**Kick-off: reception and guide robot with a 27-inch portrait screen**

A regional authority is tendering for robots for its service centres and hospital lobbies. Staff spend hours answering the same questions and walking people to rooms. The robot greets visitors, shows notices, answers questions and leads people to mapped places. It runs on wheels and has a head and two gesturing arms. We plan 200 a year.

What the sites need:

- It passes and turns on the spot, arms hanging, in lanes 800 mm wide. It is no taller than 1,700 mm.
- Two people can lift it over a step: 60 kg at most.
- Every control that visitors use lies 380 to 1,220 mm above the floor, the reach range in EN 301 549.
- It leads at 0.8 m/s or more on hard indoor floors, and climbs and holds on ramps of 1 in 12.
- If power fails at full speed on the level, it stops within 0.5 m. It must not drive over open stairs.
- A stop button removes drive power even with one fault in the circuit. Any touch on the base is sensed.
- It works eight hours on a charge and refills overnight, within 10 hours. It must fit the authority's existing docks: two sprung pins 76 mm apart, 86 mm above the floor, with an infrared beacon between them.
- The head turns at least 40° each way and nods at least 10° each way. An arm rises at least 80° forward and carries nothing.
- Children will pull the arms. An arm gives way below 20 N at the hand, also with the power off, and survives 120 N there. No moving joint may trap a finger.
- Site staff reach the battery and fuses without taking off the head or arms.

We are a small service-robot builder. We cannot commit to hard moulds for body-sized covers, and final assembly is two fitters with hand tools.

The designer's answer:

## What the ramp and the lane ask of the base

At the 60 kg limit, a 1 in 12 ramp pulls with 60 × 9.81 × 0.083 = 49 N. Rolling drag of 2% adds 12 N. The base must also turn within a circle of 800 mm.

| Choice | Alternative | Why it loses |
|---|---|---|
| Drive wheels on the middle line, a castor at each corner | Drive wheels at the back | With the axle 175 mm astern, the front edge is 460 mm from the turning centre and needs a lane over 920 mm |
| Sprung drive wheels | All six wheels rigid | At a ramp's foot the drive wheels hang up to 8 mm clear |
| Two columns | One central mast | It stands where the neck's drive and wiring come down |
| Friction clutch in each shoulder | Torque limit in the servo | A limit in software does nothing with the power off |

The base is 548 × 570 mm with round corners. Its farthest point is 321 mm from the centre, so it turns in 642 mm.

## Keeping grip where the floor bends

Where level floor meets the ramp, a castor 193 mm from the axle leaves the drive wheel 193 × tan 2.4° = 8 mm out of line. I give each wheel 10 mm of travel both ways, on two 12 mm rods in ball bushings.

Two soft springs press each wheel down. At 24 mm of compression and 1.46 N/mm each gives 35 N. With the wheel units' own weight, about 65 N, the drive wheels carry 205 N of the robot's 471 N, and the castors keep the body level with the rest.

## Stopping with the power gone

Each hub motor has a spring-applied brake of 3 N m. On 140 mm tyres the two give 2 × 3 / 0.07 = 86 N, or 1.8 m/s² at 48 kg. The wheel driver caps the speed at 0.85 m/s, for the sake of open stairs. From there the brakes stop it in 0.20 m, or 0.25 m at 60 kg. Stronger brakes would not help: with the centre of mass estimated at 440 mm, the rear castors lift at about 2 m/s². Controlled ramps stay under 1.9.

The stop button has two contacts, each holding one of two relays in series. The computers stay on.

## A frame behind the screen

The monitor weighs 5.6 kg, too much for a formed cover to hold true. Two 20 × 40 mm aluminium profiles rise from a 5 mm steel base plate, tied by three crossbars and braced at a steel deck. The screen's cradle and the electronics tray rest on pins in the columns, so their weight does not hang on slot friction. An 8 mm aluminium plate on top carries neck and shoulders.

## Arms that visitors pull

The servo can stall at 9 N m, so it drives through a clutch: 2 faces × 515 N × 0.35 × 11.8 mm = 4.2 N m. That is 10 N at the hand, 436 mm out, or 13 N when lifting a level arm against its weight.

Beyond the swing, a steel stop meets a hardened 8 mm pin at 24 mm radius. At 120 N the pin takes 120 × 436 / 24 = 2.2 kN, which bends it to about 230 MPa. The outer shoulder bearing then takes 2.2 × 39 / 32 = 2.7 kN, above its static rating of about 2.3 kN. A sideways pull puts 52 N m on two bearings 32 mm apart, 1.6 kN each, and about 180 MPa in the hollow 15 mm shaft. The 8 mm arm spine sees about 130 MPa. Yield is about 240 MPa for the spine, 650 for the shaft if quenched and tempered, and over 1,000 for the pin.

| Axis | Needs | Has, rated |
|---|---|---|
| Each wheel | 61 N × 0.07 m / 2 = 2.1 N m | 5 N m |
| Shoulder | 0.8 kg × 9.81 × 0.2 m = 1.6 N m | 3 N m |
| Pan | under 0.1 N m to start the head in 0.2 s | 1 N m |
| Tilt | 0.9 kg × 9.81 × 0.05 m = 0.44 N m | 1.5 N m |

All four upper axes use the same bus servo. Pan runs through a 2:1 toothed belt, which leaves the spindle hollow for the head's wires.

## A nodding head without a finger gap

The tilt axis passes through the centre of the egg-shaped bowl, so the gap at the neck stays even. The spindle needs a slot of 2 × (122 × sin 15° + 12.5) = 88 mm; I make it 98. A shield 1 mm behind the bowl spans 40° each way. The slot's end reaches 24° + 15° = 39°, so it stays covered.

## Covers and pieces at 200 a year

| Pieces | Material | Process and what it asks |
|---|---|---|
| Bumper, skirt, torso, bowl, helmet | ABS, 2.5 or 3 mm | Vacuum formed, routed; drafted sides. Torso front and back share a tool, and so do the skirt halves |
| Arm halves, collar | ABS | Injection moulded, being small enough; even walls, drafted bosses |
| Visor | Acrylic | Vacuum formed |
| Base plate, deck | S235 | Laser-cut; their weight sits low |
| Brackets, trays, yoke, head frame | Steel or 5052 aluminium, 2.5 mm | Laser and brake, one bend radius |
| Wheel carriers, shoulder housings | 6061 aluminium | Milled; shared bores |
| Shoulder shaft; neck spindle | 42CrMo4; 7075 | Turned, flats milled |
| Columns, crossbars | 6063 profile | Sawn, drilled |
| Pulleys, crown carrier, eye rings | PA12 | Sintered |

Motors, servos, bearings, castors, screen, computers, sensors and battery are bought.

## Seeing, touching and docking

A lidar looks out through a slot above the bumper. Eight pairs of holes hold a ranging module and a drop sensor each. Straight ahead, the drop sensors see the floor about 310 mm before the castor wheels; the two at the front corners look outward and see less far ahead. Band and ring form one bumper on four rubber mounts. It gives 8 mm and works a switch in a corner. The dock contacts end about 10 mm behind its inside face, clear of that stroke.

The 25.2 V, 25 Ah pack holds 630 Wh. Eight hours at 60 W take 480 Wh, which a pack of 20 Ah would no longer give after a loss of 5%; this one still does after 20%. Its 35 cells of size 21700, in staggered rows of up to six, take 141 × 116 × 71 mm of the 150 × 130 × 80 mm case. Most power leads climb beside one column and most data leads beside the other. The head's leads pass through the spindle.

## Building it and opening it

The chassis is built first, then columns, deck, ring and screen. Each arm is finished on the bench with its housing and clutch, and goes on with four screws. Skirt and torso covers come last. Four screws free the skirt's back half; behind it are the fuses and the battery, which lifts out once its strap is off.

Screws and glue need only hand tools. Clinch nuts, bearings and most dowels need a press, and threaded inserts need heat, so they must come ready fitted. The columns' rest pins would stop the deck on its way down, so they are driven in after it with a hammer. A trial build by two fitters is to show the rest.

## Check against the brief

| Target | Verdict |
|---|---|
| 800 mm lane; 1,700 mm height | Met: 606 mm wide, turns in 642; 1,505 high |
| 60 kg | Met on the estimate of 48 kg; to be weighed. Grips for two people are still to be drawn |
| Reach 380 to 1,220 mm | Met: screen 540 to 1,138, stop button 1,011 |
| 0.8 m/s, 1 in 12 | Met: 0.85 m/s, capped; brakes hold 86 N against 49. At the ramp's foot the slacker springs leave 205 − 4 × 8 × 1.46 = 158 N on the drive wheels, so friction of 61 / 158 = 0.39 is enough for the whole climb |
| Stop in 0.5 m | Met by calculation on a dry floor: 0.20 m; needs friction of 0.42 |
| Open stairs | To be tested. At 1 m/s only about 30 mm would remain for reaction, and a map that slows it there can err. So the wheel driver caps the speed at 0.85 everywhere: stopping takes 0.85² / (2 × 1.8) = 0.20 m and leaves about 110 mm |
| Stop circuit | To be tested by fault |
| Touch sensing | To be tested by push up to 226 mm high; missed on the fixed skirt above that. The skirt must float and work switches too; room for its stroke is to be worked out |
| Eight hours; refill in 10 | Run time to be tested: 630 / 60 W = 10.5 h when new, if the pack gives its full charge, and 8.4 h after a loss of 20%. Refill met with the robot switched off, if the docks give 29.7 V and 4 A, which the authority must tell us: 25 Ah / 4 A = 6.3 h plus taper. Missed if left on: 25 / (4 − 60 / 25.2) = 15.4 h, so staff must switch it off |
| Docks | Spacing and height met: contacts 76 mm apart, 86 high, three beacon receivers between them. To be tried on a dock: its pins must reach 13 mm into the bumper |
| Head 40° and 10°, arm 80° | Met: 45°, 15° and 90° |
| Arm yields below 20 N | Met only along its swing: 13 N by calculation, friction to be tested. Missed sideways, lengthwise and past the end stops, where the arm is rigid. A joint at its root must part below 20 × 0.436 − 1.6 = 7.1 N m, but above the clutch's 4.2. Pulled lengthwise, the arm must slide off between its weight of 0.8 × 9.81 = 8 N and 20 N; a cord that slips between the same limits lets it down, and runs free at its end. How joint and cord are built, and how staff put the arm back, is to be worked out |
| Arm survives 120 N | To be tested: the outer bearing passes its static rating at the end stop, and screws and plastic tip are unproven. Stop pin, shaft and spine hold a single pull by calculation; repeated pulls, with the notches at the shaft's step and the spine's holes, are unproven too. With the parting joint the bearing takes 7.1 / 0.024 × 39 / 32 = 360 N |
| No trapped finger | Neck slot closed; the narrow gap at the arm's root to be probed |
| Battery and fuses | Met |

Weak spots, of which I accept only the last:

- **Tipping.** Castors lift at 266 N × 0.147 m / 1.136 m = 34 N of sideways push at the shoulder. A 120 N pull can tip the robot. A wider base would eat into the lane's margin. To stand at 120 N, four castors would need to touch the floor 120 × 1.136 / 589 = 0.23 m out on every side, even at 60 kg, and the base would no longer turn in 800 mm. So the arm's joint and cord must both let go below 20 N at the hand, whichever way it is pulled. Neither helps when someone leans on the torso: what push it must stand there is a question for the buyer, and ballast within the 12 kg left is to be worked out.
- **Bumper stroke.** 8 mm is far less than the stopping distance, so contact force depends on the lidar slowing the robot first. A safety-rated scanner must replace it and stop the wheels alone, through a wheel driver with a safe stop input: the stop relays also feed head and arms, and stay open until a reset. Its field, room and price are to be worked out.
- **Battery age.** After a loss of 20% the pack gives 630 × 0.8 = 504 Wh, or 63 W for eight hours. That leaves the new scanner 5 W where the lidar takes 2, so the 60 W must be measured again with it running.
- **Arm play.** The clutch plates' fit on the shaft leaves about 1°, or 8 mm at the hand.

The model below lacks the grips for lifting, the floating skirt, the arm's parting joint and cord, and the safety-rated scanner with its wheel driver. I still have to build these changes into it, and won't release it without them.

design.py (build123d, millimetres) builds the pieces and their assembly, and ends with product, the parts list, where each made piece names the folder of its shop programs. Its other words: bodies: what moves as one, the first standing still; joins: how the copies of a body hold; joints: a tree, each at 0 in the pose drawn; stops: copies that meet at the end of a range; couples: gears, screws, belts and cables; rolls: how it runs on the floor; springs: their two ends; cables: drawn only; order: each copy with the way it comes from, and how far; show: about six seconds of the product at work; along: threaded on before the wire is fixed; yearly: how many are made in a year; spec: the ratings, loads, sizes and flows of such a product; drives: what moves each axis; tools: tool points with their payload. Part 1 of 4:

FILE: design.py
"""Reception and guide robot with a 27-inch portrait screen. It faces -y; its left side is +x."""
import functools
import math
from bisect import bisect
from itertools import accumulate

from build123d import *


def four(x, y):
    return [(sx * x, sy * y) for sx in (1, -1) for sy in (1, -1)]


def pairs(*points):
    return [(s * x, y) for x, y in points for s in (1, -1)]


def around(centres, offsets):
    return [(x + u, y + v) for x, y in centres for u, v in offsets]


def circle(r, count, start=0):
    return [(r * math.cos(a), r * math.sin(a)) for a in (math.radians(start + k * 360 / count) for k in range(count))]


# ---- Common sizes
WALL, SEAM, DRAFT = 3, 1, 3  # large formed shells
SHEET, BEND_R = 2.5, 2.5  # all bent brackets
CLEAR = {3: 3.4, 4: 4.5, 5: 5.5, 6: 6.6}  # ISO 273 medium
DOWEL_GRIP = 0.03  # a dowel's hole is reamed so much under its size
CLINCH = {3: (4.2, 6.3, 1.5), 4: (5.4, 7.9, 2)}  # self-clinching nuts: hole, body, its height
LARGE_WASHER = {5: (15, 5.3, 1.2), 6: (18, 6.4, 1.6)}  # ISO 7093
HEAVY_WASHER = (17, 6.4, 3)  # DIN 7349
BOARD_T, SPACER_L = 1.6, 10

# ---- Base covers. An outline is (half width, front y, back y, corner radius, radius of the crowned sides).
BASE = (274, -285, 285, 150, 1000)
# Band and ring are one bumper that floats on four rubber mounts; the fixed skirt stands 10 behind its front and back.
BAND_Z, BAND_TOP, BAND_TAPER, BAND_EDGE = 22, 105, 8, 42
RING_Z, RING_TOP, RING_EDGE, SHELF_W = BAND_TOP + SEAM, 226, 7, 48
CLEAT, CLEAT_WALL, CLEAT_X, CLEAT_SCREW = (30, 12, 20, 22), 2.5, 95, 11  # width, depth, and how far it reaches into band and ring
RANGER_X, RANGER_Z, RANGER_PITCH, RANGER_D = (-237, -142, -47, 47, 142, 237), 149, 17, 7
REAR_RANGER_X = (142, -142)
DROP_ANGLE, DROP_D, DROP_L, HOLDER = 40, 6, 30, (12, 30, 12)  # the upper hole of a pair sees the floor 190 out, 310 ahead of the castors
SLOT_TOP, SLOT_END = 239, -20  # the lidar's slot
SKIRT_Z, SKIRT_TOP, SKIRT_EDGE = RING_TOP + SEAM, 376, 7
SKIRT_ROWS = [(201, 269, -277, 277, 145, 1000), (226, 268, -275, 275, 144, 1000), (251, 266, -271, 271, 141, 1020), (276, 262, -263, 264, 133, 1100),
              (301, 255, -247, 252, 118, 1280), (326, 246, -218, 232, 96, 1650), (351, 236, -177, 204, 70, 2500), (SKIRT_TOP, 225, -132, 171, 42, 6000)]
SKIRT_OPENING, SEAM_BLOCK, SEAM_BLOCK_Z, SEAM_SCREW, SEAM_GAP = (300, 220, 20), (30, 14, 10), (250, 310), 8, 0.2  # the skirt parts in line with the torso

# ---- Chassis
PLATE_Z, PLATE_T, PLATE_INSET = 65, 5, 17  # the plate's edge stops the bumper after 8
PLATE_TOP = PLATE_Z + PLATE_T
POST_D, POST_L, POST_THREAD = 16, 150, 16
DECK_Z, DECK_T, DECK_INSET = PLATE_TOP + POST_L, 3, SHELF_W + 10
DECK_TOP = DECK_Z + DECK_T
POSTS, SKIRT_POSTS, SKIRT_RESTS = four(150, 112), pairs((175, -60), (175, 0)), pairs((175, 80))
CASTORS, CASTOR_PATTERN, CASTOR_D, CASTOR_TRAIL, CASTOR_WELL = four(165, 175), four(21, 27.5), 50, 18, 106
MOUNTS, MOUNT_L = four(195, 105), PLATE_Z - BAND_Z - WALL
BUMPER_PATTERN, BUMPER_H, BUMPER_REACH, BUMPER_GAP = pairs((10, 0)), 10, 23, 0.5
BATTERY, BATTERY_AT, BATTERY_Z, BAY, LINER_W = (150, 130, 80), (0, 153), 32, (160, 140, 11), 7  # it lifts out behind the columns
TRAY_HOLES, STRAP_HOLES, HAT_FOOT, STRAP_W, PAD_T, PAD_SQUEEZE = four(94, 48), pairs((94, 0)), 25, 40, 6, 2
WHEEL_WELL, LEAD_SLOT = (64, 140, 10), (100, 30)  # the slot for a hub motor's lead: its inner end, its width
DRIVER_AT, DRIVER_PATTERN = (0, -165), four(71, 30)
POWER_Z, POWER_BOARD, POWER_PATTERN, POWER_SLOT_Z = 300, (170, 130), four(62, 58) + [(0, 58), (0, -58)], 45  # upright on the columns' backs, behind the skirt's back half
POWER_PLUGS = {"battery": (-72, -46), "wheels": (-72, 46), "dock": (-13, -52), "socket": (13, -53), "stop": (-29, 14), "button": (-13, -22), "servos": (72, 42),
               "computer": (38, -44), "android": (54, -44), "screen": (70, -44), "controller": (40, 48)}
CONTROL_PLUGS = {"supply": (-35, 35), "eyes": (-13, 35), "driver": (2, 35), "computer": (16, 35), "servos": (36, 35), "rangers": (-41, -35), "drops": (-17, -35), "bumpers": (12, -35), "dock": (36, -35)}
CONTROL_AT, CONTROL_BOARD, CONTROL_PATTERN = (0, -58), (120, 84), four(55, 37)
COMPUTER_AT, COMPUTER_PATTERN = (0, -58), four(71, 40)
LIDAR_AT, LIDAR_Z, LIDAR_PATTERN, LIDAR_BAY, LIDAR_FEET = (0, -160), 202, four(28, 28), 90, four(61, 25)
DOCK_Y, DOCK_BLOCK, DOCK_Z, DOCK_HOLES = 252, (130, 20, 30), 86, pairs((57, 0))
CONTACT_X, CONTACT_D, CONTACT_L, CONTACT_STEM = (-38, 38), 16, 7, 32  # contacts and receivers end behind the bumper's stroke; the dock's sprung pins reach in
RECEIVER_X, RECEIVER_D, RECEIVER_L, RECEIVER_Y = (-15, 0, 15), 10, 25, DOCK_Y - 8
CONTACT_NUT_H, LUG_T, LUG_L = 4.7, 0.8, 16
DECK_WAY, DECK_NOTCH = (116, 28, 10), (224, 78)  # the notch over the battery: its width, its front edge
DECK_WINDOWS = [(*p, 40, 64) for p in pairs((108, -55))] + [(*p, 56, 56) for p in pairs((110, -162))]

# ---- Wheel units
TRACK, TYRE_D, TYRE_W, DRUM_D, AXLE_D, AXLE_FLAT = 400, 140, 45, 112, 17, 7.5  # 5.5-inch hub motor
AXLE_Z, TRAVEL = TYRE_D / 2, 10
CARRIER_X, CARRIER_T, CARRIER_L, CARRIER_FOOT, CLAMP_GAP = 150, 36, 144, 56, 0.2
GUIDE_D, GUIDE_Y, BUSH_D, BUSH_L, BUFFER_D, BUFFER_T = 12, 55, 21, 30, 25, 3  # LM12UU
PILOT_D, PILOT_L, PILOT_PLAY, PILOT_FLOAT = 9, 4, 0.04, 0.5  # the rear rod of a pair is located; the front one takes its place from the carrier
WING_Z, WING_H, WEB_TOP = PLATE_TOP + BUFFER_T + TRAVEL - AXLE_Z, 76, 28
GUIDES, CAP_PATTERN, CAP_T = four(CARRIER_X, GUIDE_Y), four(9, 19), 5
SPRING_Z, SPRING_L, SPRING_FREE, SPRING_D, SPRING_WIRE, SPRING_COILS = AXLE_Z + WING_Z + WING_H, 46, 70, 30, 2, 5
SEAT_D, SEAT_L, SEAT_SPIGOT = 32, DECK_Z - SPRING_Z - SPRING_L, SPRING_L - TRAVEL - BUFFER_T

# ---- Torso. Its origin lies on the shoulder axis; heights on a face run along it from where the round top begins.
TORSO_Y, SHOULDER_Z, LEAN = 20, 1136, 3
TORSO_R, TORSO_HALF, TORSO_FLAT, TORSO_BEVEL, BEVEL_R, EDGE_R = 100, 217, 203, 42, 40, 10
TORSO_DROP = SHOULDER_Z - SKIRT_TOP - SEAM
SCREEN, SCREEN_AT, MONITOR, GASKET_T, GASKET_GAP = (336, 598), -303, (360, 626, 38), 3, 2
WINDOW, WINDOW_AT, LENS_X, LENS_D = (128, 29), -659, (-27, 0, 27), 9
VOICE_SLOT, VOICE_Z = (110, 6), 41
SHAFT_HOLE, NECK_OPENING = 25, (61, 9)  # the shells draw off past shafts and collar: lower edge, corner
SPEAKER, SPEAKER_X, SPEAKER_PAD = (54, 26, 22), 28, 3  # behind the slot
HATCH, HATCH_AT, HATCH_R = (220, 400), -400, 15
STOP_AT, STOP_HOLE, BUTTON_AT, BUTTON_HOLE, SOCKET_AT, SOCKET_HOLE = (0, -130), 22.3, (-40, -700), 16.2, (40, -700), 16.2  # IEC 60947-5-1, GX16
FANS, INTAKES, FAN_PATTERN, FAN_T, ANTENNAS = pairs((38, -275)), pairs((38, -525)), four(25, 25), 15, pairs((150, -200))  # 60 mm frames
STRIP_Z, STRIP_LIPS, STRIP_T, STRIP_PLAY = (SKIRT_TOP + 2, SHOULDER_Z - 18), (5, 9), 1.2, 0.1  # the strip in each side seam; how far it laps outside and inside
STOP_PLUG_AT, PANEL_PLUG_AT = (-72, -195), (-72, -540)  # the back shell's leads part here, within reach of the hatch

# ---- Frame
PROFILE, SLOT_Y, COLUMN_X, CORE_D = (20, 40), 10, 80, 4.2  # 20 x 40, slot 6
SIDE_X = COLUMN_X + PROFILE[0] / 2
TOP_PLATE_Z, TOP_PLATE_T, TOP_PLATE_W = 1096, 8, 72
TOP_Z = TOP_PLATE_Z + TOP_PLATE_T
COLUMN_L, CROSSBAR_L, CROSSBAR_Z = TOP_PLATE_Z - PLATE_TOP, 2 * COLUMN_X - PROFILE[0], (420, 740, 1010)
COLUMN_HOLES = around(pairs((COLUMN_X, 0)), [(0, SLOT_Y), (0, -SLOT_Y)])
GUSSET_LEG, GUSSET_HOLE = 32, 21
CABLE_GUIDE, CABLE_GUIDE_Z = (132, 26, 24, 16), (520, 690, 860)  # inside, depth, foot, width
TAB_Z, TAB_PITCH, TAB_W, TAB_EDGE, ARM_W = (965, 585), 30, 50, 7.5, 26
REST_D, REST_L = 6, 24  # pins in the columns, on which cradle and tray rest
CRADLE_Y = TORSO_R - WALL - GASKET_GAP - MONITOR[2]
BOSS_D, BOSS_L, BOSSES, VESA = 14, GASKET_GAP + MONITOR[2], pairs((188.5, -80), (188.5, -380), (188.5, -680)), around([(0, SCREEN_AT)], four(50, 50))  # VESA 100
CAMERA_HOLES = pairs((40, WINDOW_AT))
STUD_D, STUD_L, STUD_THREAD = 10, 50, 12
TRAY_Y = TORSO_R - WALL - STUD_L
BACK_STUDS, STOP_STUDS, HATCH_STUDS = pairs((180, -112), (180, -420), (180, -640)), pairs((40, STOP_AT[1])), pairs((76, -225), (76, -575))  # clear of the way to the front's screws
STUDS = BACK_STUDS + STOP_STUDS + HATCH_STUDS
ANDROID_AT, ANDROID_PATTERN = (0, -400), four(46, 68)

# ---- Servo, shoulders and arms. Along a shoulder, sizes run outward from the torso's middle.
SERVO, SERVO_NOSE, HORN_D, HORN_H, HORN_HOLE = (59, 34, 40), 14, 22, 5, 24
SERVO_PATTERN, HORN_PATTERN = [(x, y) for x in (10.5, -41.5) for y in (13.5, -13.5)], circle(8, 4, 45)
SMALL_BEARING, LARGE_BEARING, TILT_BEARING = (15, 28, 7, 30.5, 1.5), (25, 37, 7, 40, 1.5), (8, 16, 5, 18, 1.1)  # F6902, F6805, F688: bore, outside, width, flange, its thickness
SHOULDER_SEAT, PAN_SEAT, TILT_SEAT = (bearing[1] - 0.01 for bearing in (SMALL_BEARING, LARGE_BEARING, TILT_BEARING))  # M7
SERVO_X, HOUSING_X, HOUSING_L, HOUSING_W, HOUSING_PATTERN = 122, 164, 36, 64, four(11, 24)
AXIS_H, BRACKET_W, BRACKET_FOOT, BRACKET_HOLES, BRACKET_TRAVEL = SHOULDER_Z - TOP_Z, 60, 30, [(SERVO_X - 16, y) for y in (23, -23)], 3
DISC_T, LINING_T, CLUTCH_D, CLUTCH_NUT_H, DISC_SPRING_H = 3, 1.5, 32, 6, 1.15  # 1.6 high when free; its 515 N let the clutch slip at 4.2 N m
DOG_R, DOG_W, DOG_NOTCH, DOG_TAPER = 18, 22, 21, 5  # the servo is slid out until the tapered prongs sit tight in the notches
SHAFT_END, SHAFT_STEP, SHAFT_NECK, SHAFT_FLAT, SHAFT_D, SHAFT_SQUARE = 134, 160, 12, 5, 22, 16
SHAFT_BORES, BORE_STEP, KEY_PLAY, BROACH_PLAY, SEAT_PLAY = (6, 9), 190, 0.15, 0.03, 0.02  # all bearings slide on; the shoulder's outer one takes retaining compound
FLANGE_D, FLANGE_T, FLANGE_PATTERN = 40, 6, circle(14.5, 4, 45)
SWING, OVERRUN = (-20, 90), 5
STOP_RIM, STOP_GAP, STOP_PIN_R, STOP_PIN_D, STOP_PIN_L = 6, 1, 24, 8, 24
STOP_T, STOP_PLAY = 5.5, 0.05  # the stop is ground on both faces and stays within the shaft's square, so that the circlip seats
HOME_R, HOME_ANGLE, HOME_D, HOME_L, HOME_GAP = 31.5, 140, 4, 26, 0.8  # a sensor faces the stop's edge when the arm hangs
ARM_X, ARM_WALL, ARM_SEAM, SPINE_Z, SPINE_T = 221, 2.5, 0.3, 39, 8
# Down the arm: half depth, inner and outer face, fullness outside and inside, parting.
ARM_ROWS = [(-62, 60, 0, 70, 2.5, 3.6, 37), (0, 61, 0, 75, 2.5, 3.6, 40), (45, 61, 1, 79, 2.5, 3.4, 43), (78, 60, 13, 81, 2.5, 2.9, 47), (112, 58, 28, 82, 2.5, 2.5, 51),
            (165, 55, 33, 81, 2.5, 2.5, 53), (230, 50, 33, 78, 2.5, 2.5, 52), (300, 43, 30, 70, 2.5, 2.5, 47), (370, 33, 25, 58, 2.5, 2.5, 40), (436, 19, 20, 40, 2.5, 2.5, 30)]
ARM_ENDS = dict(start=(46, "dome"), end=(16, "dome"))
ARM_BOSSES = [(0, 36, 16), (0, -36, 16), (120, 0, 20), (245, 0, 20), (350, 0, 10)]  # x, y, depth of the pilot

# ---- Collar and neck
COLLAR_HALF, COLLAR_DEEP, COLLAR_R, COLLAR_FOOT, COLLAR_EDGE, COLLAR_WALL, COLLAR_GAP = 113, 80, 122, 55, 5, 2.5, 0.8
NECK_R, NECK_TOP, WELL_R, WELL_TOP, FACE_CAMERA_Z, FACE_LENS_D = 56, 142, 32, 135, 84, 6
NECK_D, NECK_L, NECK_PATTERN = 60, 120, circle(25, 3, 90)
SPINDLE_BORE, SPINDLE_COLLAR, SPINDLE_NECK, SPINDLE_FLAT, NUT_H = 14, 28, 20, 9, 10
PAN, PAN_PIN_R, PAN_PIN_D, PAN_PIN_L, PAN_LUG_W = 45, 37, 6, 14, 10
PULLEY_W, BELT_W, BELT_T, BELT_CENTRES, LARGE_TEETH, SMALL_TEETH = 11, 9, 1.2, 63, 60, 30  # HTD 264-3M-9
PULLEY_BORE, PULLEY_PATTERN, TENSION_HOLES, TENSION_TRAVEL, PAN_PLATE_T = 36, circle(22.5, 4, 45), pairs((50, 26)), 8, 3
INLINE_PLUG, NECK_PLUG_X = (22, 13, 7), -36
PAN_STEP = TOP_PLATE_Z - 3.5
PULLEY_Z = PAN_STEP - DISC_T - PULLEY_W
PAN_PINS = [(s * PAN_PIN_R * math.sin(a), -PAN_PIN_R * math.cos(a)) for a in [math.radians(PAN + OVERRUN) + math.asin((PAN_LUG_W + PAN_PIN_D) / 2 / PAN_PIN_R)] for s in (1, -1)]

# ---- Head. Its origin lies on the tilt axis.
HEAD_Z, HEAD_WALL, BOWL, BOWL_RIM = 1392, 2.5, (135, 122), 4
FACE_OPENING, NECK_SLOT = [(100, -58), (-100, -58), (-117, 5), (117, 5)], (98, 28)
VISOR_T, VISOR_BOX, BOND = 2, (32, -62, 48), 0.2  # how far forward it begins, its lower and upper edge
VISOR = tuple(r - HEAD_WALL - BOND for r in BOWL)
HELMET, HELMET_AT, HELMET_TILT, HELMET_RIM = (149, 130), (0, -2, -17), 21, 8
EYE_X, EYE_Z, EYE_D, PUPIL_D, GLINT_D, GLINT_AT = 42, -8, 53, 35, 15, (9, 9)
EYE_PLAY, EYE_GROOVE, EYE_SKIN = 0.3, (19.5, 24.5), 2
EYE_FRONT, EYE_FLANGE, EYE_BACK, EYE_BOARD_Z, EYE_BOARD_D, EYE_HOLES = -1, -5.8, -9, -12, 54, pairs((10, 0))
TILT, TILT_PIN_R, YOKE_HALF, YOKE_W, YOKE_Z = 15, 26, 66, 44, -62
FRAME_HALF, FRAME_W, FRAME_TOP, FRAME_FOOT, FOOT_X, FOOT_Y = YOKE_HALF + HORN_H, 60, 60, -42, 89, 18
SHIELD_W, SHIELD_ANGLE, SHIELD_GAP, SHIELD_T, SHIELD_BORE, SHIELD_HOLES = 40, 40, 1, 2, 26, pairs((27, 0))  # it closes the neck's slot at every tilt
CROWN_PATTERN, CROWN_RAIL = four(58, 20), (47, 12, 12)  # a rail's x, width and height
MICS, MIC_Y, MIC_Z, MIC_HOLES, MIC_GASKET = circle(22, 6, 30), HELMET_AT[1], 103, pairs((10, 0)), (56, 6)  # each microphone lies under its port, in a cell of the gasket
HELMET_SEATS, HELMET_RESTS = pairs((50, 14)), pairs((50, -51))  # x, degrees back from the helmet's axis
SPINDLE_Z, SPINDLE_STEP = PAN_STEP - DISC_T - NUT_H - 1.5, HEAD_Z + YOKE_Z - SHEET
SPINDLE_TOP = SPINDLE_STEP + SHEET + NUT_H + 1.5

UP = (Align.CENTER, Align.CENTER, Align.MIN)
DOWN = (Align.CENTER, Align.CENTER, Align.MAX)
LEANING = Rot(-LEAN, 0, 0)


def face_plane(out):
    """Parallel to the torso's leaning face, so far out from the shoulder axis."""
    return Plane(LEANING * Plane.XZ.offset(out).location)


def facing(point, normal, across=None):
    return Plane(origin=point, z_dir=normal, x_dir=across).location


# ---- Sculpted bodies
def section(x, y0, y1, z0, z1, n, mid, slope, side):
    """The outline across X at x: y0 to y1 wide at height mid, z0 to z1 high. n: 2 an ellipse, 3 full, 6 nearly square; (above, below) if they differ. Both halves lean in from mid by slope, the draft."""
    y, half, edges = (y0 + y1) / 2, (y1 - y0) / 2, []
    for high, power in zip((z1 - mid, z0 - mid), n if isinstance(n, tuple) else (n, n)):
        if abs(high) < 1e-6:
            edges.append(Edge.make_line((x, y1, mid), (x, y0, mid)))
            continue
        lean = min(slope * abs(high), 0.6 * half)
        turns = [k * math.pi / 400 for k in range(401)]
        rise = [abs(math.sin(t)) ** (2 / power) if 0 < k < 400 else 0 for k, t in enumerate(turns)]
        fine = [Vector(x, y + (half - lean * r) * math.copysign(abs(math.cos(t)) ** (2 / power), math.cos(t)), mid + high * r) for t, r in zip(turns, rise)]
        run = [0, *accumulate((b - a).length for a, b in zip(fine, fine[1:]))]
        spots = [(bisect(run, s := run[-1] * k / 12) - 1, s) for k in range(1, 12)]
        points = [fine[0], *(fine[i] + (fine[i + 1] - fine[i]) * ((s - run[i]) / (run[i + 1] - run[i])) for i, s in spots), fine[-1]]
        ways = [Vector(0, -lean, way * high).normalized() * (run[-1] / 12) for way in (1, -1)]
        edges.append(Edge.make_spline(points, ways, parameters=list(range(13)), scale=False))
    return Wire([edges[side < 0], Edge.make_line((x, y0, mid), (x, y1, mid))] if side else edges)


def rounded(s, depth, how):
    """Rows that close the end s over depth: a "dome", a barrel about "y" or "z" (which narrows at its tip, for draft), or "flat" with an edge of that radius."""
    x, y0, y1, z0, z1, n, mid = s
    y, out = (y0 + y1) / 2, []
    for f in (0.12, 0.2, 0.3, 0.4, 0.5, 0.6, 0.7, 0.8, 0.87, 0.93, 0.97, 0.99, 1):
        fy, fz = {"dome": (f, f), "y": (1, f), "z": (f, 1 - (1 - f) ** 4 * 1.3), "flat": (1, 1)}[how]
        edge = abs(depth) * (1 - f) * (how == "flat")
        out.append((x + depth * (1 - math.sqrt(1 - f * f)), y + (y0 - y) * fy + edge, y + (y1 - y) * fy - edge, mid + (z0 - mid) * fz + edge, mid + (z1 - mid) * fz - edge, n, mid))
    return out


def even(rows):
    """Rows at even steps, on curves that pass through the given ones and never overshoot them: a loft through uneven sections bulges."""
    flat = [(*r[:5], *(r[5] if isinstance(r[5], tuple) else (r[5], r[5])), r[6]) for r in rows]
    steps = [math.hypot(b[0] - a[0], max(abs(v - u) for u, v in zip(a[1:5], b[1:5]))) for a, b in zip(flat, flat[1:])]
    rates = [[(v - u) / h for u, v in zip(a, b)] for a, b, h in zip(flat, flat[1:], steps)]
    slopes = [rates[0], *([2 * p * q / (p + q) if p * q > 0 else 0 for p, q in zip(a, b)] for a, b in zip(rates, rates[1:])), rates[-1]]
    out, count = [], min(max(round(sum(steps) / 15), 20), 40)
    for i in range(count):
        s, k = i * sum(steps) / (count - 1), 0
        while k < len(steps) - 1 and s > steps[k]:
            s, k = s - steps[k], k + 1
        t, h = s / steps[k], steps[k]
        r = [(1 + 2 * t) * (1 - t) ** 2 * a + t * (1 - t) ** 2 * h * p + t * t * (3 - 2 * t) * b + t * t * (t - 1) * h * q for a, b, p, q in zip(flat[k], flat[k + 1], slopes[k], slopes[k + 1])]
        out.append((*r[:5], (r[5], r[6]), r[7]))
    return out


def laid(rows, wall, start, end, past):
    rows = [(*r[:5], r[5] if len(r) > 5 else 2.5, r[6] if len(r) > 6 else (r[3] + r[4]) / 2) for r in rows]
    if wall:
        slope = lambda k, i: (rows[min(k + 1, len(rows) - 1)][i] - rows[max(k - 1, 0)][i]) / (rows[min(k + 1, len(rows) - 1)][0] - rows[max(k - 1, 0)][0])
        rows = [(r[0], *(r[i] + wall * math.hypot(1, slope(k, i)) * (1 if i % 2 else -1) for i in range(1, 5)), *r[5:]) for k, r in enumerate(rows)]
    for way, how in ((1, start), (-1, end)):
        first, rest = (rows[0], rows[1:]) if way > 0 else (rows[-1], rows[-2::-1])
        first = (first[0] + way * (wall if how else -past * bool(wall)), *first[1:])
        rows = ((rounded(first, way * max(how[0] - wall, 1), how[1]) if how else [first]) + rest)[::way]
    return even(rows)


def body(rows, wall=0.0, start=None, end=None, side=0, past=1.0, draft=1.5, at=Plane.XY):
    """A smooth solid along X through rows (x, y0, y1, z0, z1, n, mid); n and mid may be left off; mid = z0 (a flat bottom) is for solid bodies with square or dome ends only.
    start, end: (depth, "dome", "y", "z" or "flat") closes that end inside the first or last x, round or with an edge radius, and the next row lies further in than depth; None cuts it square and leaves it open.
    With wall: the room inside, which runs past an open end. side: 1 or -1 gives only what lies above or below mid; a room then reaches 1 past it, so that a half shell is the one less the other. at: where X, Y and Z lie."""
    rows = [(*r[:6], r[6] - side * bool(wall)) for r in laid(rows, wall, start, end, past)]
    near = [(rows[max(k - 1, 0)], rows[min(k + 1, len(rows) - 1)]) for k in range(len(rows))]
    steep = [min(math.hypot(1, max(abs(b[1] - a[1]), abs(b[2] - a[2])) / (b[0] - a[0])), 4) for a, b in near]
    return Solid.make_loft([at * section(*r, math.tan(math.radians(draft)) * s, side) for r, s in zip(rows, steep)])


def plan(half, front, back, corner, crown):
    """The base's outline: four sides crowned with one radius, and round corners."""
    y, deep = (front + back) / 2, (back - front) / 2
    a, b = Vector(half - crown, 0), Vector(0, deep - crown)
    c = (a + b) / 2 + Vector(-(b - a).Y, (b - a).X).normalized() * math.sqrt((crown - corner) ** 2 - (b - a).length ** 2 / 4)
    p, q = c + (c - a).normalized() * corner, c + (c - b).normalized() * corner
    m = c + (p + q - c * 2).normalized() * corner
    at = lambda v, sx, sy: (v.X * sx, y + v.Y * sy)
    arcs = [(at(p, 1, -1), (half, y), at(p, 1, 1)), (at(p, 1, 1), at(m, 1, 1), at(q, 1, 1)), (at(q, 1, 1), (0, back), at(q, -1, 1)), (at(q, -1, 1), at(m, -1, 1), at(p, -1, 1))]
    arcs += [[(-u, 2 * y - v) for u, v in arc] for arc in arcs]
    return Face(Wire([Edge.make_three_point_arc(*arc) for arc in arcs]))


def inset(by):
    half, front, back, corner, crown = BASE
    return plan(half - by, front + by, back - by, corner - by, crown - by)


@functools.cache
def tub(height, taper, edge, wall=0, past=0):
    """A drafted tub on the base's outline, mouth down; with wall, the room inside it."""
    mouth = Pos(0, 0, -past) * inset(wall / math.cos(math.radians(taper)) - past * math.tan(math.radians(taper)))
    with BuildPart() as p:
        extrude(mouth, amount=height - wall + past, dir=(0, 0, 1), taper=taper)
        fillet(p.faces().sort_by(Axis.Z)[-1].edges(), edge - wall)
    return p.part


@functools.cache
def skirt_body(wall=0):
    sections = []
    for k, (z, half, front, back, corner, crown) in enumerate(SKIRT_ROWS):
        a, b = SKIRT_ROWS[max(k - 1, 0)], SKIRT_ROWS[min(k + 1, len(SKIRT_ROWS) - 1)]
        side, fore, aft = (wall * math.hypot(1, (b[i] - a[i]) / (b[0] - a[0])) for i in (1, 2, 3))
        sections.append(Pos(0, 0, z) * plan(half - side, front + fore, back - aft, corner - fore * 1.1, crown))
    with BuildPart() as p:
        loft(sections)
        if wall:
            split(bisect_by=Plane.XY.offset(SKIRT_TOP - wall), keep=Keep.BOTTOM)
        fillet(p.faces().sort_by(Axis.Z)[-1].edges(), SKIRT_EDGE - wall)
    return p.part


@functools.cache
def torso_body(wall=0, drop=TORSO_DROP):
    """Half of the torso: a bevelled section, run down the leaning face and swung over the shoulder axis."""
    side = lambda y: (TORSO_HALF + y * math.tan(math.radians(DRAFT)), y)
    corners = [(TORSO_FLAT, -TORSO_R), side(TORSO_BEVEL - TORSO_R), side(TORSO_R)]
    with BuildSketch() as s:
        Polygon(*corners, *[(-x, y) for x, y in corners[::-1]], align=None)
        fillet(s.vertices().group_by(Axis.Y)[1], BEVEL_R)
        fillet(s.vertices().group_by(Axis.Y)[0], EDGE_R)
        if wall:
            offset(amount=-wall, kind=Kind.INTERSECTION)
    whole, front = LEANING * s.sketch, LEANING * split(s.sketch, Plane.XZ, mode=Mode.PRIVATE)
    with BuildPart() as p:
        extrude(whole, amount=drop + TORSO_R, dir=-(LEANING * Plane.XY).z_dir)
        revolve(front.faces(), Axis((0, 0, 0), (-1, 0, 0)), 100)
        split(bisect_by=Plane.XZ.offset(SEAM / 2))
        split(bisect_by=Plane.XY.offset(-drop))
    return p.part


@functools.cache
def spheroid(half, r, wall=0):
    """An egg about the x axis."""
    with BuildPart() as p:
        with BuildSketch(Plane.XZ):
            Ellipse(half - wall, r - wall)
            split(bisect_by=Plane.XZ, keep=Keep.BOTTOM)
        revolve(axis=Axis.X)
    return p.part


def on_spheroid(half, r, x, angle):
    """A place on an egg, at x and so many degrees from +z toward +y, with z along its normal."""
    radius = r * math.sqrt(1 - (x / half) ** 2)
    point = Vector(x, radius * math.sin(math.radians(angle)), radius * math.cos(math.radians(angle)))
    normal = Vector(x / half ** 2, point.Y / r ** 2, point.Z / r ** 2).normalized()
    return facing(point, normal, Vector(1, 0, 0) - normal * normal.X)


def flange(start, end, out, up, leg, angle=90):
    """A leg bent off a sheet's edge from start to end, toward up. The edge lies on the face inside the bend; out leads off the sheet."""
    start, end, out, up = map(Vector, (start, end, out, up))
    a = math.radians(angle)
    arc = lambda r, t: start + up * BEND_R + (out * math.sin(t) - up * math.cos(t)) * r
    way, outer = (out * math.cos(a) + up * math.sin(a)) * leg, BEND_R + SHEET
    corners = [arc(BEND_R, a), arc(BEND_R, a) + way, arc(outer, a) + way, arc(outer, a)]
    edges = [Edge.make_three_point_arc(arc(r, 0), arc(r, a / 2), arc(r, a)) for r in (BEND_R, outer)]
    edges += [Edge.make_line(p, q) for p, q in [*zip(corners, corners[1:]), (arc(BEND_R, 0), arc(outer, 0))]]
    return Solid.extrude(Face(Wire(edges)), end - start)


def strip(points, width):
    """A bent strip along a centre line in x and z, width along y."""
    with BuildLine(Plane.XZ) as line:
        FilletPolyline(*points, radius=BEND_R + SHEET / 2)
    with BuildPart() as p:
        with BuildSketch(Plane(line.line @ 0, x_dir=(0, 1, 0), z_dir=line.line % 0)):
            Rectangle(width, SHEET)
        sweep(path=line.line)
    return p.part


def hat(inside, depth, foot, width):
    """A hat section: its feet's far faces lie on z = 0, the inside of its crown at z = depth."""
    x, low, high = (inside + SHEET) / 2, math.copysign(SHEET / 2, depth), depth + math.copysign(SHEET / 2, depth)
    return strip([(-inside / 2 - foot, low), (-x, low), (-x, high), (x, high), (x, low), (inside / 2 + foot, low)], width)


def d_hole(d, flat, count=1):
    """The hole for a shaft with so many flats, the first toward +x."""
    with BuildSketch() as s:
        Circle(d / 2 + KEY_PLAY)
        with PolarLocations(flat + KEY_PLAY + d / 2, count):
            Rectangle(d, d, mode=Mode.SUBTRACT)
    return s.sketch


def turned(*profile):
    """A round piece from its (radius, z) outline."""
    with BuildPart() as p:
        with BuildSketch(Plane.XZ):
            Polygon(*profile, align=None)
        revolve(axis=Axis.Z)
    return p.part


def ring(outside, bore, height):
    return turned((bore / 2, 0), (outside / 2, 0), (outside / 2, height), (bore / 2, height))


def on_outline(by, start, way):
    """Where a line from start meets the base's outline, drawn in by so much, and the way out there."""
    line = Edge.make_line(start, Vector(start) + Vector(way) * 2 * BASE[2])
    edge, point = next((e, q) for e in inset(by).outer_wire().edges() for q in e.find_intersection_points(line))
    return point, (point - edge.arc_center).normalized()


def ranger_place(x, side):
    """The middle of a pair of sensor holes, in the ring's own coordinates, z outward."""
    z, t = RANGER_Z - RING_Z, math.tan(math.radians(DRAFT))
    point, out = on_outline(z * t, (x, 0), (0, side))
    return facing(point + Vector(0, 0, z), out + Vector(0, 0, t), (-out.Y, out.X, 0))


def cleat_place(start, way):
    """On the band's rim, x outward."""
    point, out = on_outline(0, start, way)
    return facing(point + Vector(0, 0, BAND_TOP), (0, 0, 1), out)


def bumper_place(x, y):
    """A switch looks into each corner of the band, so that a push from any side works one."""
    inside = WALL / math.cos(math.radians(BAND_TAPER)) + (BAND_TOP - PLATE_TOP - 2.5) * math.tan(math.radians(BAND_TAPER))
    corner = max(inset(inside).edges(), key=lambda e: (e @ 0.5).dot(Vector(x, y)))
    out = (corner @ 0.5 - corner.arc_center).normalized()
    return facing(corner @ 0.5 - out * (BUMPER_REACH + BUMPER_GAP), (0, 0, 1), (-out.Y, out.X, 0))


def seam_place(side, z):
    """Where a flat block lies in the skirt's curve at its seam, z outward and x astern."""
    point, out = max(skirt_body(WALL).find_intersection_points(Axis((0, TORSO_Y, z), (side, 0, 0))), key=lambda hit: side * hit[0].X)
    return facing(point - out * SEAM_GAP, out, Vector(0, 1, 0) - out * out.Y)


def mic_port(x, y):
    """On the helmet's outside, over the microphone at x and y."""
    half, r = (size - HEAD_WALL for size in HELMET)
    return on_spheroid(half, r, x, math.degrees(math.asin(y / r / math.sqrt(1 - (x / half) ** 2))) - HELMET_TILT) * Pos(0, 0, HEAD_WALL)


RANGERS = [ranger_place(x, -1) for x in RANGER_X] + [ranger_place(x, 1) for x in REAR_RANGER_X]
RANGER_EYE, DROP_EYE = Pos(0, -RANGER_PITCH / 2), Pos(0, RANGER_PITCH / 2) * Rot(DROP_ANGLE + DRAFT, 0, 0)
CLEAT_HOLE = Pos(0, 0, SEAM) * Rot(0, -DRAFT, 0) * facing((0, 0, CLEAT_SCREW), (1, 0, 0), (0, 1, 0))  # on the ring's outside
CLEATS = [cleat_place(*ray) * CLEAT_HOLE for ray in [((0, 0), (s, 0)) for s in (1, -1)] + [((x, 0), (0, s)) for s in (1, -1) for x in (CLEAT_X, -CLEAT_X)]]
RING_HOLES = CLEATS[:4]  # the front two cleats are only tongues
BUMPERS = [bumper_place(*corner) for corner in four(1, 1)]
SEAM_BLOCKS = [seam_place(side, z) for side in (1, -1) for z in SEAM_BLOCK_Z]
SEAM_HOLES = [block * Pos(SEAM_SCREW, 0, SEAM_GAP + WALL) for block in SEAM_BLOCKS]
EYES = [on_spheroid(*VISOR, s * EYE_X, -90 + math.degrees(math.asin(EYE_Z / VISOR[1]))) for s in (1, -1)]
HELMET_PLACE = Pos(HELMET_AT) * Rot(-HELMET_TILT, 0, 0)
HELMET_HOLES = [on_spheroid(*HELMET, *seat) for seat in HELMET_SEATS]
MIC_PORTS = [mic_port(*at) for at in MICS]
FACE_CAMERA = facing((0, -COLLAR_DEEP + (FACE_CAMERA_Z - COLLAR_FOOT) * math.tan(math.radians(DRAFT)), FACE_CAMERA_Z), (0, -1, math.tan(math.radians(DRAFT))), (1, 0, 0))
SPEAKERS = [Pos(s * SPEAKER_X, 0, 0) * Rot(90 - math.degrees(math.asin(VOICE_Z / (TORSO_R - WALL))), 0, 0) * Pos(0, 0, TORSO_R - WALL) for s in (1, -1)]
DOCK_PORTS = [(x, CONTACT_D + 9) for x in CONTACT_X] + [(x, RECEIVER_D + 2) for x in RECEIVER_X]


# ---- Covers
def make_bumper_band():
    """Floor up, as it is formed."""
    outer, room = (tub(BAND_TOP - BAND_Z, BAND_TAPER, BAND_EDGE, wall) for wall in (0, WALL))
    with BuildPart() as p:
        add(outer)
        add(room, mode=Mode.SUBTRACT)
        with BuildSketch(Plane.XY.offset(BAND_TOP - BAND_Z)):  # underside
            with Locations(pairs((TRACK / 2, 0))):
                RectangleRounded(*WHEEL_WELL)
            for points, d in ((CASTORS, CASTOR_WELL), (MOUNTS, CLEAR[6])):
                with Locations(points):
                    Circle(d / 2)
        extrude(amount=-4 * WALL, mode=Mode.SUBTRACT)
        with BuildSketch(Plane.XZ):  # ports for the dock
            for x, d in DOCK_PORTS:
                with Locations((x, BAND_TOP - DOCK_Z)):
                    Circle(d / 2)
        extrude(amount=-2 * BASE[2], mode=Mode.SUBTRACT)
    return p.part


def make_base_ring():
    outer, room = (tub(RING_TOP - RING_Z, DRAFT, RING_EDGE, wall) for wall in (0, WALL))
    opening = inset(SHELF_W)
    with BuildPart() as p:
        add(outer)
        add(room, mode=Mode.SUBTRACT)
        extrude(opening, amount=RING_TOP, dir=(0, 0, 1), mode=Mode.SUBTRACT)
        with Locations([Pos(0, 0, -RING_Z) * place for place in RING_HOLES]):
            Hole(CLEAR[4] / 2, 2 * WALL)
        for eye, d in ((RANGER_EYE, RANGER_D), (DROP_EYE, DROP_D + 0.2)):
            with Locations([place * eye for place in RANGERS]):
                Hole(d / 2, 3 * WALL)
    return p.part


def cleat_body(wall=0):
    """z runs outward along the screw, from the ring's outside. With wall, the pocket round its boss."""
    width, depth, below, above = CLEAT
    rim, ledge = WALL * math.tan(math.radians(DRAFT)) + BOND / 2 - CLEAT_SCREW - SEAM, SEAM - 0.3
    face = -WALL - wall - (width / 2) ** 2 / 2 / BASE[4]  # its edges touch the crowned side
    step = [] if wall else [(rim, face + WALL / 2), (rim + ledge, face + WALL / 2), (rim + ledge, face)]
    with BuildPart() as p:
        with BuildSketch(Plane.XY.offset(-depth)):
            with Locations((0, rim + (above - below) / 2)):
                RectangleRounded(width - 2 * wall, below + above - 2 * wall, CLEAT_WALL + 1.5 - wall)
        extrude(amount=depth, taper=1)
        with BuildSketch(Plane.YZ):
            Polygon((rim - below, -depth), (rim + above, -depth), (rim + above, face - 2), (rim + above - 4, face), *step[::-1], (rim, face - BOND / 2),
                    (rim - below, face - BOND / 2 - below * math.tan(math.radians(BAND_TAPER + DRAFT))), align=None)
        extrude(amount=width, both=True, mode=Mode.INTERSECT)
        if wall:
            add(taper(0, 0, -depth, 9, depth), mode=Mode.SUBTRACT)
    return p.part


def make_ring_cleat():
    """Bonded in the band, on whose rim its ledge rests; the ring drops over it."""
    outer, pocket = cleat_body(), cleat_body(CLEAT_WALL)
    with BuildPart() as p:
        add(outer)
        add(pocket, mode=Mode.SUBTRACT)
        Hole(2.5)
    return p.part


HOLDER_AT = (0, 2 + HOLDER[1] / 2, -WALL - BOND - HOLDER[2] / 2)


def make_sensor_holder():
    """Bonded behind a pair of holes, it aims the drop sensor; z = 0 is the ring's outside."""
    with BuildPart() as p:
        with Locations(HOLDER_AT):
            Box(*HOLDER)
        with Locations(DROP_EYE):
            Hole(DROP_D / 2 + 0.1, 2 * DROP_L)
    return p.part


@functools.cache
def skirt_shell():
    outer, room = skirt_body(), skirt_body(WALL)
    with BuildPart() as p:
        add(outer)
        split(bisect_by=Plane.XY.offset(SKIRT_Z))
        add(room, mode=Mode.SUBTRACT)
        with Locations((0, SLOT_END, SLOT_TOP)):
            Box(3 * BASE[0], BASE[2], 2 * (SLOT_TOP - SKIRT_Z), align=(Align.CENTER, Align.MAX, Align.MAX), mode=Mode.SUBTRACT)
        with BuildSketch(Plane.XY.offset(SKIRT_TOP)):
            with Locations((0, TORSO_Y)):
                RectangleRounded(*SKIRT_OPENING)
            with Locations(SKIRT_POSTS):
                Circle(CLEAR[6] / 2)
        extrude(amount=2 * WALL, both=True, mode=Mode.SUBTRACT)
    return p.part


def skirt_half(side, keep):
    shell = skirt_shell()
    with BuildPart() as p:
        add(shell)
        split(bisect_by=Plane.XZ.offset(-TORSO_Y - side * SEAM / 2), keep=keep)
    return p.part


def make_skirt_front():
    return skirt_half(-1, Keep.TOP)


def make_skirt_back():
    """It rests on two posts and comes off alone, by four screws at its sides: behind it lie the battery, its plug and the fuses."""
    half = skirt_half(1, Keep.BOTTOM)
    with BuildPart() as p:
        add(half)
        with Locations(SEAM_HOLES):
            Hole(CLEAR[4] / 2, 2 * WALL)
    return p.part


def make_seam_block():
    """Bonded in the skirt's front half, it backs the seam and takes a screw of the back half."""
    with BuildPart() as p:
        Box(*SEAM_BLOCK, align=DOWN)
        with Locations((SEAM_SCREW, 0)):
            Hole(2.5)
    return p.part


def strip_section():
    """An H: x runs outward from the shells' outside at the seam. The inner lip follows their draft, and is flared to lead the edge in."""
    (outer, inner), t, root, web = STRIP_LIPS, STRIP_T, -WALL - STRIP_PLAY, SEAM / 2 - STRIP_PLAY
    knee = root - (inner - 3) * math.tan(math.radians(DRAFT))
    half = [(STRIP_PLAY + t, outer - 1), (STRIP_PLAY + t / 2, outer), (STRIP_PLAY, outer - 1), (STRIP_PLAY, web), (root, web), (knee, inner - 3), (knee - 1.2, inner), (knee - 1.2 - t, inner), (knee - t, inner - 3)]
    with BuildSketch() as s:
        Polygon(*half, *[(x, -y) for x, y in half[::-1]], align=None)
    return s.sketch


STRIP_L = STRIP_Z[1] - STRIP_Z[0]


def make_seam_strip():
    """Bonded on the edge of the torso's front; the back's edge slides into it."""
    section = strip_section()
    with BuildPart() as p:
        extrude(section, amount=STRIP_L, dir=(0, 0, 1))
    return p.part


def neck_opening():
    """The collar's outline, seen from the front."""
    z, r = NECK_OPENING
    with BuildSketch(Plane.XZ) as s:
        with Locations((0, z)):
            Trapezoid(2 * (COLLAR_HALF + COLLAR_GAP / 2), TORSO_R - z + 2 * r, 90 - DRAFT, align=(Align.CENTER, Align.MIN))
        fillet(s.vertices(), r + 1)
    return s.sketch


@functools.cache
def torso_shell():
    """What front and back share: they come off one tool."""
    outer, room, opening = torso_body(), torso_body(WALL), neck_opening()
    with BuildPart() as p:
        add(outer)
        add(room, mode=Mode.SUBTRACT)
        extrude(opening, amount=TORSO_R, mode=Mode.SUBTRACT)
        with Locations(Plane.YZ):
            Hole(SHAFT_HOLE / 2)
    return p.part


def height_on_face(along):
    return face_plane(TORSO_R).from_local_coords((0, along)).Z


def front_openings():
    with BuildSketch(Plane.XZ) as s:
        with Locations((0, height_on_face(SCREEN_AT))):
            RectangleRounded(*SCREEN, 3.5)
        with Locations((0, height_on_face(WINDOW_AT))):
            SlotOverall(WINDOW[0] + SEAM, WINDOW[1] + SEAM)
        with Locations((0, VOICE_Z)):
            SlotOverall(*VOICE_SLOT)
    return s.sketch


def make_torso_front():
    shell, openings = torso_shell(), front_openings()
    with BuildPart() as p:
        add(shell)
        extrude(openings, amount=2 * TORSO_R, mode=Mode.SUBTRACT)
    return p.part


def hatch_opening():
    with BuildSketch(Plane.XZ) as s:
        with Locations((0, height_on_face(HATCH_AT))):
            RectangleRounded(HATCH[0] + 2 * SEAM, HATCH[1] + 2 * SEAM, HATCH_R + SEAM)
    return s.sketch


BACK_HOLES = [(STOP_AT, STOP_HOLE), (BUTTON_AT, BUTTON_HOLE), (SOCKET_AT, SOCKET_HOLE)] + [(at, CLEAR[4]) for at in BACK_STUDS + STOP_STUDS]


def make_torso_back():
    shell, opening = torso_shell(), hatch_opening()
    with BuildPart() as p:
        add(shell)
        extrude(opening, amount=2 * TORSO_R, mode=Mode.SUBTRACT)
        for at, d in BACK_HOLES:
            with Locations(face_plane(TORSO_R)), Locations(at):
                Hole(d / 2, 2 * WALL)
    return p.part


def make_hatch():
    with BuildPart() as p:
        with BuildSketch():
            with Locations((0, HATCH_AT)):
                RectangleRounded(*HATCH, HATCH_R)
                with GridLocations(76, 10, 2, 9):
                    SlotOverall(60, 4, mode=Mode.SUBTRACT)
            with Locations(FANS + INTAKES):
                for y, length in ((0, 54), (8, 52), (16, 42)):
                    with Locations(list({(0, y), (0, -y)})):
                        SlotOverall(length, 4, mode=Mode.SUBTRACT)
            with Locations(HATCH_STUDS + around(FANS, FAN_PATTERN)):
                Circle(CLEAR[4] / 2, mode=Mode.SUBTRACT)
        extrude(amount=WALL)
    return p.part


def make_sensor_window():
    with BuildPart() as p:
        with BuildSketch():
            SlotOverall(*WINDOW)
            with Locations([(x, 0) for x in LENS_X]):
                Circle(LENS_D / 2 + 0.2, mode=Mode.SUBTRACT)
        extrude(amount=WALL)
    return p.part


def make_screen_gasket():
    with BuildPart() as p:
        with BuildSketch():
            RectangleRounded(MONITOR[0] - 2, SCREEN[1] + 18, 3)
            RectangleRounded(SCREEN[0] + 2, SCREEN[1] + 2, 3, mode=Mode.SUBTRACT)
        extrude(amount=GASKET_T)
    return p.part


def make_speaker_pad():
    """Foam, adhesive on both faces; it follows the shell's curve."""
    with BuildPart() as p:
        with BuildSketch():
            RectangleRounded(*SPEAKER[:2], 3)
            RectangleRounded(SPEAKER[0] - 8, SPEAKER[1] - 12, 3, mode=Mode.SUBTRACT)
        extrude(amount=-SPEAKER_PAD)
    return p.part


def make_shell_boss():
    with BuildPart() as p:
        Cylinder(BOSS_D / 2, BOSS_L, align=DOWN)
        chamfer(p.edges().filter_by(GeomType.CIRCLE), 0.5)
        Hole(2.5, 11)
    return p.part


@functools.cache
def collar_body(wall=0):
    """The saddle with its neck; with wall, the room under them."""
    t = math.tan(math.radians(DRAFT))
    neck = turned((0, TORSO_R), (NECK_R - wall + (NECK_TOP - TORSO_R) * t / 2, TORSO_R), (NECK_R - wall, NECK_TOP - wall), (0, NECK_TOP - wall))
    with BuildPart() as p:
        with BuildSketch(Plane.XY.offset(COLLAR_FOOT)):
            RectangleRounded(2 * (COLLAR_HALF - wall), 2 * (COLLAR_DEEP - wall), COLLAR_EDGE + 4 - wall)
        extrude(amount=COLLAR_R - COLLAR_FOOT + 1, taper=DRAFT)
        Cylinder(COLLAR_R - wall, 3 * COLLAR_HALF, rotation=(0, 90, 0), mode=Mode.INTERSECT)
        fillet(p.faces().sort_by(Axis.Z)[-1].edges(), COLLAR_EDGE - wall)
        add(neck)
    return p.part


def collar_well(wall=0):
    """The dish under the chin and the well round the spindle; with wall, their underside."""
    floor, rim = TOP_Z + NECK_L - SHOULDER_Z + COLLAR_WALL - wall, NECK_R - COLLAR_WALL
    mouth = WELL_R + (WELL_TOP - floor) * math.tan(math.radians(DRAFT))
    return turned((0, floor), (WELL_R + wall, floor), (mouth + wall, WELL_TOP - wall), (rim + wall / 4, NECK_TOP - wall * 1.1), (rim + wall / 4, NECK_TOP + (0 if wall else 1)), (0, NECK_TOP + (0 if wall else 1)))


def make_collar(drilled=True):
    outer, room, under, well = collar_body(), collar_body(COLLAR_WALL), collar_well(COLLAR_WALL), collar_well()
    with BuildPart() as p:
        add(outer)
        add(room, mode=Mode.SUBTRACT)
        Cylinder(TORSO_R + COLLAR_GAP, 3 * COLLAR_HALF, rotation=(0, 90, 0), mode=Mode.SUBTRACT)
        add(under)
        add(well, mode=Mode.SUBTRACT)
        Hole(LARGE_BEARING[3] / 2 + 0.3)
        with Locations(NECK_PATTERN):
            Hole(CLEAR[4] / 2)
        if drilled:
            with Locations(FACE_CAMERA):
                Hole(FACE_LENS_D / 2 + 0.1, 2 * COLLAR_WALL)
    return p.part


def face_opening():
    with BuildSketch(Plane.XZ) as s:
        Polygon(*FACE_OPENING[::-1], align=None)
        fillet(s.vertices().group_by(Axis.Y)[0], 7)
    return s.sketch


def make_head_bowl():
    outer, room, opening = spheroid(*BOWL), spheroid(*BOWL, HEAD_WALL), face_opening()
    with BuildPart() as p:
        add(outer)
        add(room, mode=Mode.SUBTRACT)
        split(bisect_by=Plane.XY.offset(-BOWL_RIM), keep=Keep.BOTTOM)
        extrude(opening, amount=2 * BOWL[1], dir=(0, -1, 0), mode=Mode.SUBTRACT)
        with BuildSketch():
            SlotOverall(*NECK_SLOT, rotation=90)
        extrude(amount=-2 * BOWL[1], mode=Mode.SUBTRACT)
    return p.part


def make_visor():
    outer, room = spheroid(*VISOR), spheroid(*VISOR, VISOR_T)
    ahead, low, high = VISOR_BOX
    with BuildPart() as p:
        add(outer)
        add(room, mode=Mode.SUBTRACT)
        with Locations((0, -ahead, low)):
            Box(3 * VISOR[0], VISOR[1], high - low, align=(Align.CENTER, Align.MAX, Align.MIN), mode=Mode.INTERSECT)
        with Locations(EYES):
            Hole(EYE_D / 2 + EYE_PLAY, 12)
    return p.part

def make_helmet():
    outer, room = (Rot(180, 0, 0) * spheroid(*HELMET, wall) for wall in (0, HEAD_WALL))
    with BuildPart() as p:
        add(outer)
        add(room, mode=Mode.SUBTRACT)
        split(bisect_by=Plane.XY.offset(HELMET_RIM))
        for places, d in ((HELMET_HOLES, CLEAR[3]), (MIC_PORTS, 2)):
            with Locations(places):
                Hole(d / 2, 2 * HEAD_WALL)
    return p.part


def pupil_outline(play=0.0):
    with BuildSketch() as s:
        Circle(PUPIL_D / 2 + play)
        with Locations(GLINT_AT):
            Circle(GLINT_D / 2 - play, mode=Mode.SUBTRACT)
        fillet([v for v in s.vertices() if v.Y > 1], 1.5 + play)
    return s.sketch


def make_eye_ring():
    """A diffuser: the LEDs shine through the thin skin over its groove and its glint."""
    pocket = Pos(0, 0, EYE_FRONT) * pupil_outline(EYE_PLAY)
    blank = turned((0, EYE_BACK), (EYE_D / 2 + 2.5, EYE_BACK), (EYE_D / 2 + 2.5, EYE_FLANGE), (EYE_D / 2, EYE_FLANGE), (EYE_D / 2, EYE_FRONT - 1), (EYE_D / 2 - 1, EYE_FRONT), (0, EYE_FRONT))
    with BuildPart() as p:
        add(blank)
        extrude(pocket, amount=-WALL, mode=Mode.SUBTRACT)
        with BuildSketch(Plane.XY.offset(EYE_FRONT - EYE_SKIN)):
            Circle(EYE_GROOVE[1])
            Circle(EYE_GROOVE[0], mode=Mode.SUBTRACT)
            with Locations(GLINT_AT):
                Circle(GLINT_D / 2 - EYE_SKIN - EYE_PLAY)
        extrude(amount=EYE_BACK, mode=Mode.SUBTRACT)
        with Locations(Plane.XY.offset(EYE_BOARD_Z)), Locations(EYE_HOLES):
            Cylinder(3, EYE_BACK - EYE_BOARD_Z, align=UP)
            Hole(0.85, 6.5)
    return p.part


def make_pupil():
    outline = pupil_outline()
    with BuildPart() as p:
        extrude(outline, amount=WALL)
    return p.part


def arm_rows(side):
    return [(x, -half, half, inner, outer, (n_out, n_in), mid + side * ARM_SEAM / 2) for x, half, inner, outer, n_out, n_in, mid in ARM_ROWS]


@functools.cache
def arm_body(side, wall=0):
    return body(arm_rows(side), wall, side=side, **ARM_ENDS)


def taper(x, y, z, d, length):
    """A drafted boss or core pin, d across at z, that widens along length."""
    return Solid.make_cone(d / 2, d / 2 + abs(length) * math.tan(math.radians(1)), abs(length), Plane((x, y, z), z_dir=(0, 0, length)))


@functools.cache
def arm_features(side):
    """The bosses inside an arm half, and the wells and holes that come from outside."""
    clip = body(arm_rows(0), ARM_WALL / 2, **ARM_ENDS)
    if side > 0:
        top = SPINE_Z + SPINE_T
        return [(taper(x, y, top, 6.2, 50) & clip) - Solid.make_cone(1.2, 1.2 - depth * math.tan(math.radians(0.5)), depth, Plane((x, y, top))) for x, y, depth in ARM_BOSSES], []
    wells = [taper(x, y, SPINE_Z - ARM_WALL, 7.5, -45) + Solid.make_cylinder(1.6, ARM_WALL, Plane((x, y, SPINE_Z - ARM_WALL))) for x, y, _ in ARM_BOSSES]
    return [taper(x, y, SPINE_Z, 11.5, -50) & clip for x, y, _ in ARM_BOSSES], [*wells, taper(0, 0, 6, SHAFT_D + 3, -8)]


def arm_half(side):
    outer, room, (bosses, wells) = arm_body(side), arm_body(side, ARM_WALL), arm_features(side)
    with BuildPart() as p:
        add(outer)
        add(room, mode=Mode.SUBTRACT)
        add(bosses)
        if wells:
            add(wells, mode=Mode.SUBTRACT)
    return p.part


def make_arm_outer():
    return arm_half(1)


def make_arm_inner():
    return arm_half(-1)


# ---- Chassis
def shifted(points, y=TORSO_Y):
    return around([(0, y)], points)


GUSSET_FEET = shifted(around(pairs((SIDE_X + GUSSET_HOLE, 0)), [(0, SLOT_Y), (0, -SLOT_Y)]))
DECK_NUTS = around([LIDAR_AT], LIDAR_FEET)
BUMPER_HOLES = [tuple((place * Pos(at)).position)[:2] for place in BUMPERS for at in BUMPER_PATTERN]


def make_base_plate():
    outline, (end, lead_w) = inset(PLATE_INSET), LEAD_SLOT
    with BuildPart() as p:
        with BuildSketch():
            add(outline)
            with Locations(BATTERY_AT):
                RectangleRounded(*BAY, mode=Mode.SUBTRACT)
            for x, length, width in ((TRACK / 2, TYRE_W + 11, TYRE_D + 10), (CARRIER_X + 5, CARRIER_T + 18, CARRIER_FOOT + 8), ((CARRIER_X + end) / 2, CARRIER_X - end, lead_w)):
                with Locations(pairs((x, 0))):
                    RectangleRounded(length, width, 4, mode=Mode.SUBTRACT)
            clear = [(POSTS + MOUNTS, CLEAR[6]), (shifted(COLUMN_HOLES), CLEAR[5]), (GUIDES[::2], PILOT_D), (GUIDES[1::2], PILOT_D + PILOT_FLOAT)]
            tapped = [(around(CASTORS, CASTOR_PATTERN) + around([BATTERY_AT], TRAY_HOLES + STRAP_HOLES), 5),
                      (around([DRIVER_AT], DRIVER_PATTERN) + around([COMPUTER_AT], COMPUTER_PATTERN) + shifted(DOCK_HOLES, DOCK_Y), 4), (BUMPER_HOLES, 3)]
            for points, d in clear + tapped:
                with Locations(points):
                    Circle(d / 2, mode=Mode.SUBTRACT)
        extrude(amount=PLATE_T)
    return p.part


def make_deck():
    outline, (notch_w, notch_y) = inset(DECK_INSET), DECK_NOTCH
    with BuildPart() as p:
        with BuildSketch() as s:
            add(outline)
            with Locations((0, notch_y)):
                RectangleRounded(notch_w, BASE[2], 12, align=(Align.CENTER, Align.MIN), mode=Mode.SUBTRACT)
            fillet(s.vertices().group_by(Axis.Y)[-1], 6)
            with Locations(LIDAR_AT):
                RectangleRounded(LIDAR_BAY - 4, LIDAR_BAY - 4, 6, mode=Mode.SUBTRACT)
            with Locations(shifted(pairs((COLUMN_X, 0)))):
                Rectangle(PROFILE[0] + 0.6, PROFILE[1] + 0.6, mode=Mode.SUBTRACT)
            with Locations((0, TORSO_Y)):
                RectangleRounded(*DECK_WAY, mode=Mode.SUBTRACT)
            for x, y, width, length in DECK_WINDOWS:
                with Locations((x, y)):
                    RectangleRounded(width, length, 12, mode=Mode.SUBTRACT)
            for points, d in ((POSTS + GUIDES + SKIRT_POSTS + SKIRT_RESTS, CLEAR[6]), (GUSSET_FEET, CLEAR[5]), (DECK_NUTS, CLINCH[4][0]), (around([CONTROL_AT], CONTROL_PATTERN), 3)):
                with Locations(points):
                    Circle(d / 2, mode=Mode.SUBTRACT)
        extrude(amount=DECK_T)
    return p.part


POWER_SLOTS = four(COLUMN_X, POWER_SLOT_Z)


def make_power_plate():
    """It bridges the columns' backs and carries the power board."""
    with BuildPart() as p:
        with BuildSketch():
            RectangleRounded(2 * SIDE_X, POWER_BOARD[1], 4)
            with Locations(pairs((33, 0))):
                RectangleRounded(50, 92, 8, mode=Mode.SUBTRACT)
            for points, d in ((POWER_SLOTS, CLEAR[5]), (POWER_PATTERN, 3)):
                with Locations(points):
                    Circle(d / 2, mode=Mode.SUBTRACT)
        extrude(amount=SHEET)
    return p.part


def pillar(d, length, thread, depth):
    """A round bar, tapped at both ends."""
    with BuildPart() as p:
        Cylinder(d / 2, length, align=UP)
        chamfer(p.edges().filter_by(GeomType.CIRCLE), 0.6)
        with Locations((0, 0, 0), (0, 0, length)):
            Hole(thread / 2, depth)
            Hole({4: 3.3, 6: 5}[thread] / 2, depth + 4)
    return p.part


def make_post():
    return pillar(POST_D, POST_L, 6, POST_THREAD)


def make_guide_rod():
    """Its shoulder lies on z = 0, its pilot in the base plate."""
    r, pilot = GUIDE_D / 2, (PILOT_D - PILOT_PLAY) / 2
    blank = turned((0, -PILOT_L), (pilot - 0.4, -PILOT_L), (pilot, 0.4 - PILOT_L), (pilot, 0), (r - 0.4, 0), (r, 0.4), (r, POST_L - 0.6), (r - 0.6, POST_L), (0, POST_L))
    with BuildPart() as p:
        add(blank)
        with Locations((0, 0, -PILOT_L), (0, 0, POST_L)):
            Hole(3, POST_THREAD)
            Hole(2.5, POST_THREAD + 4)
    return p.part


def make_tray_stud():
    return pillar(STUD_D, STUD_L, 4, STUD_THREAD)
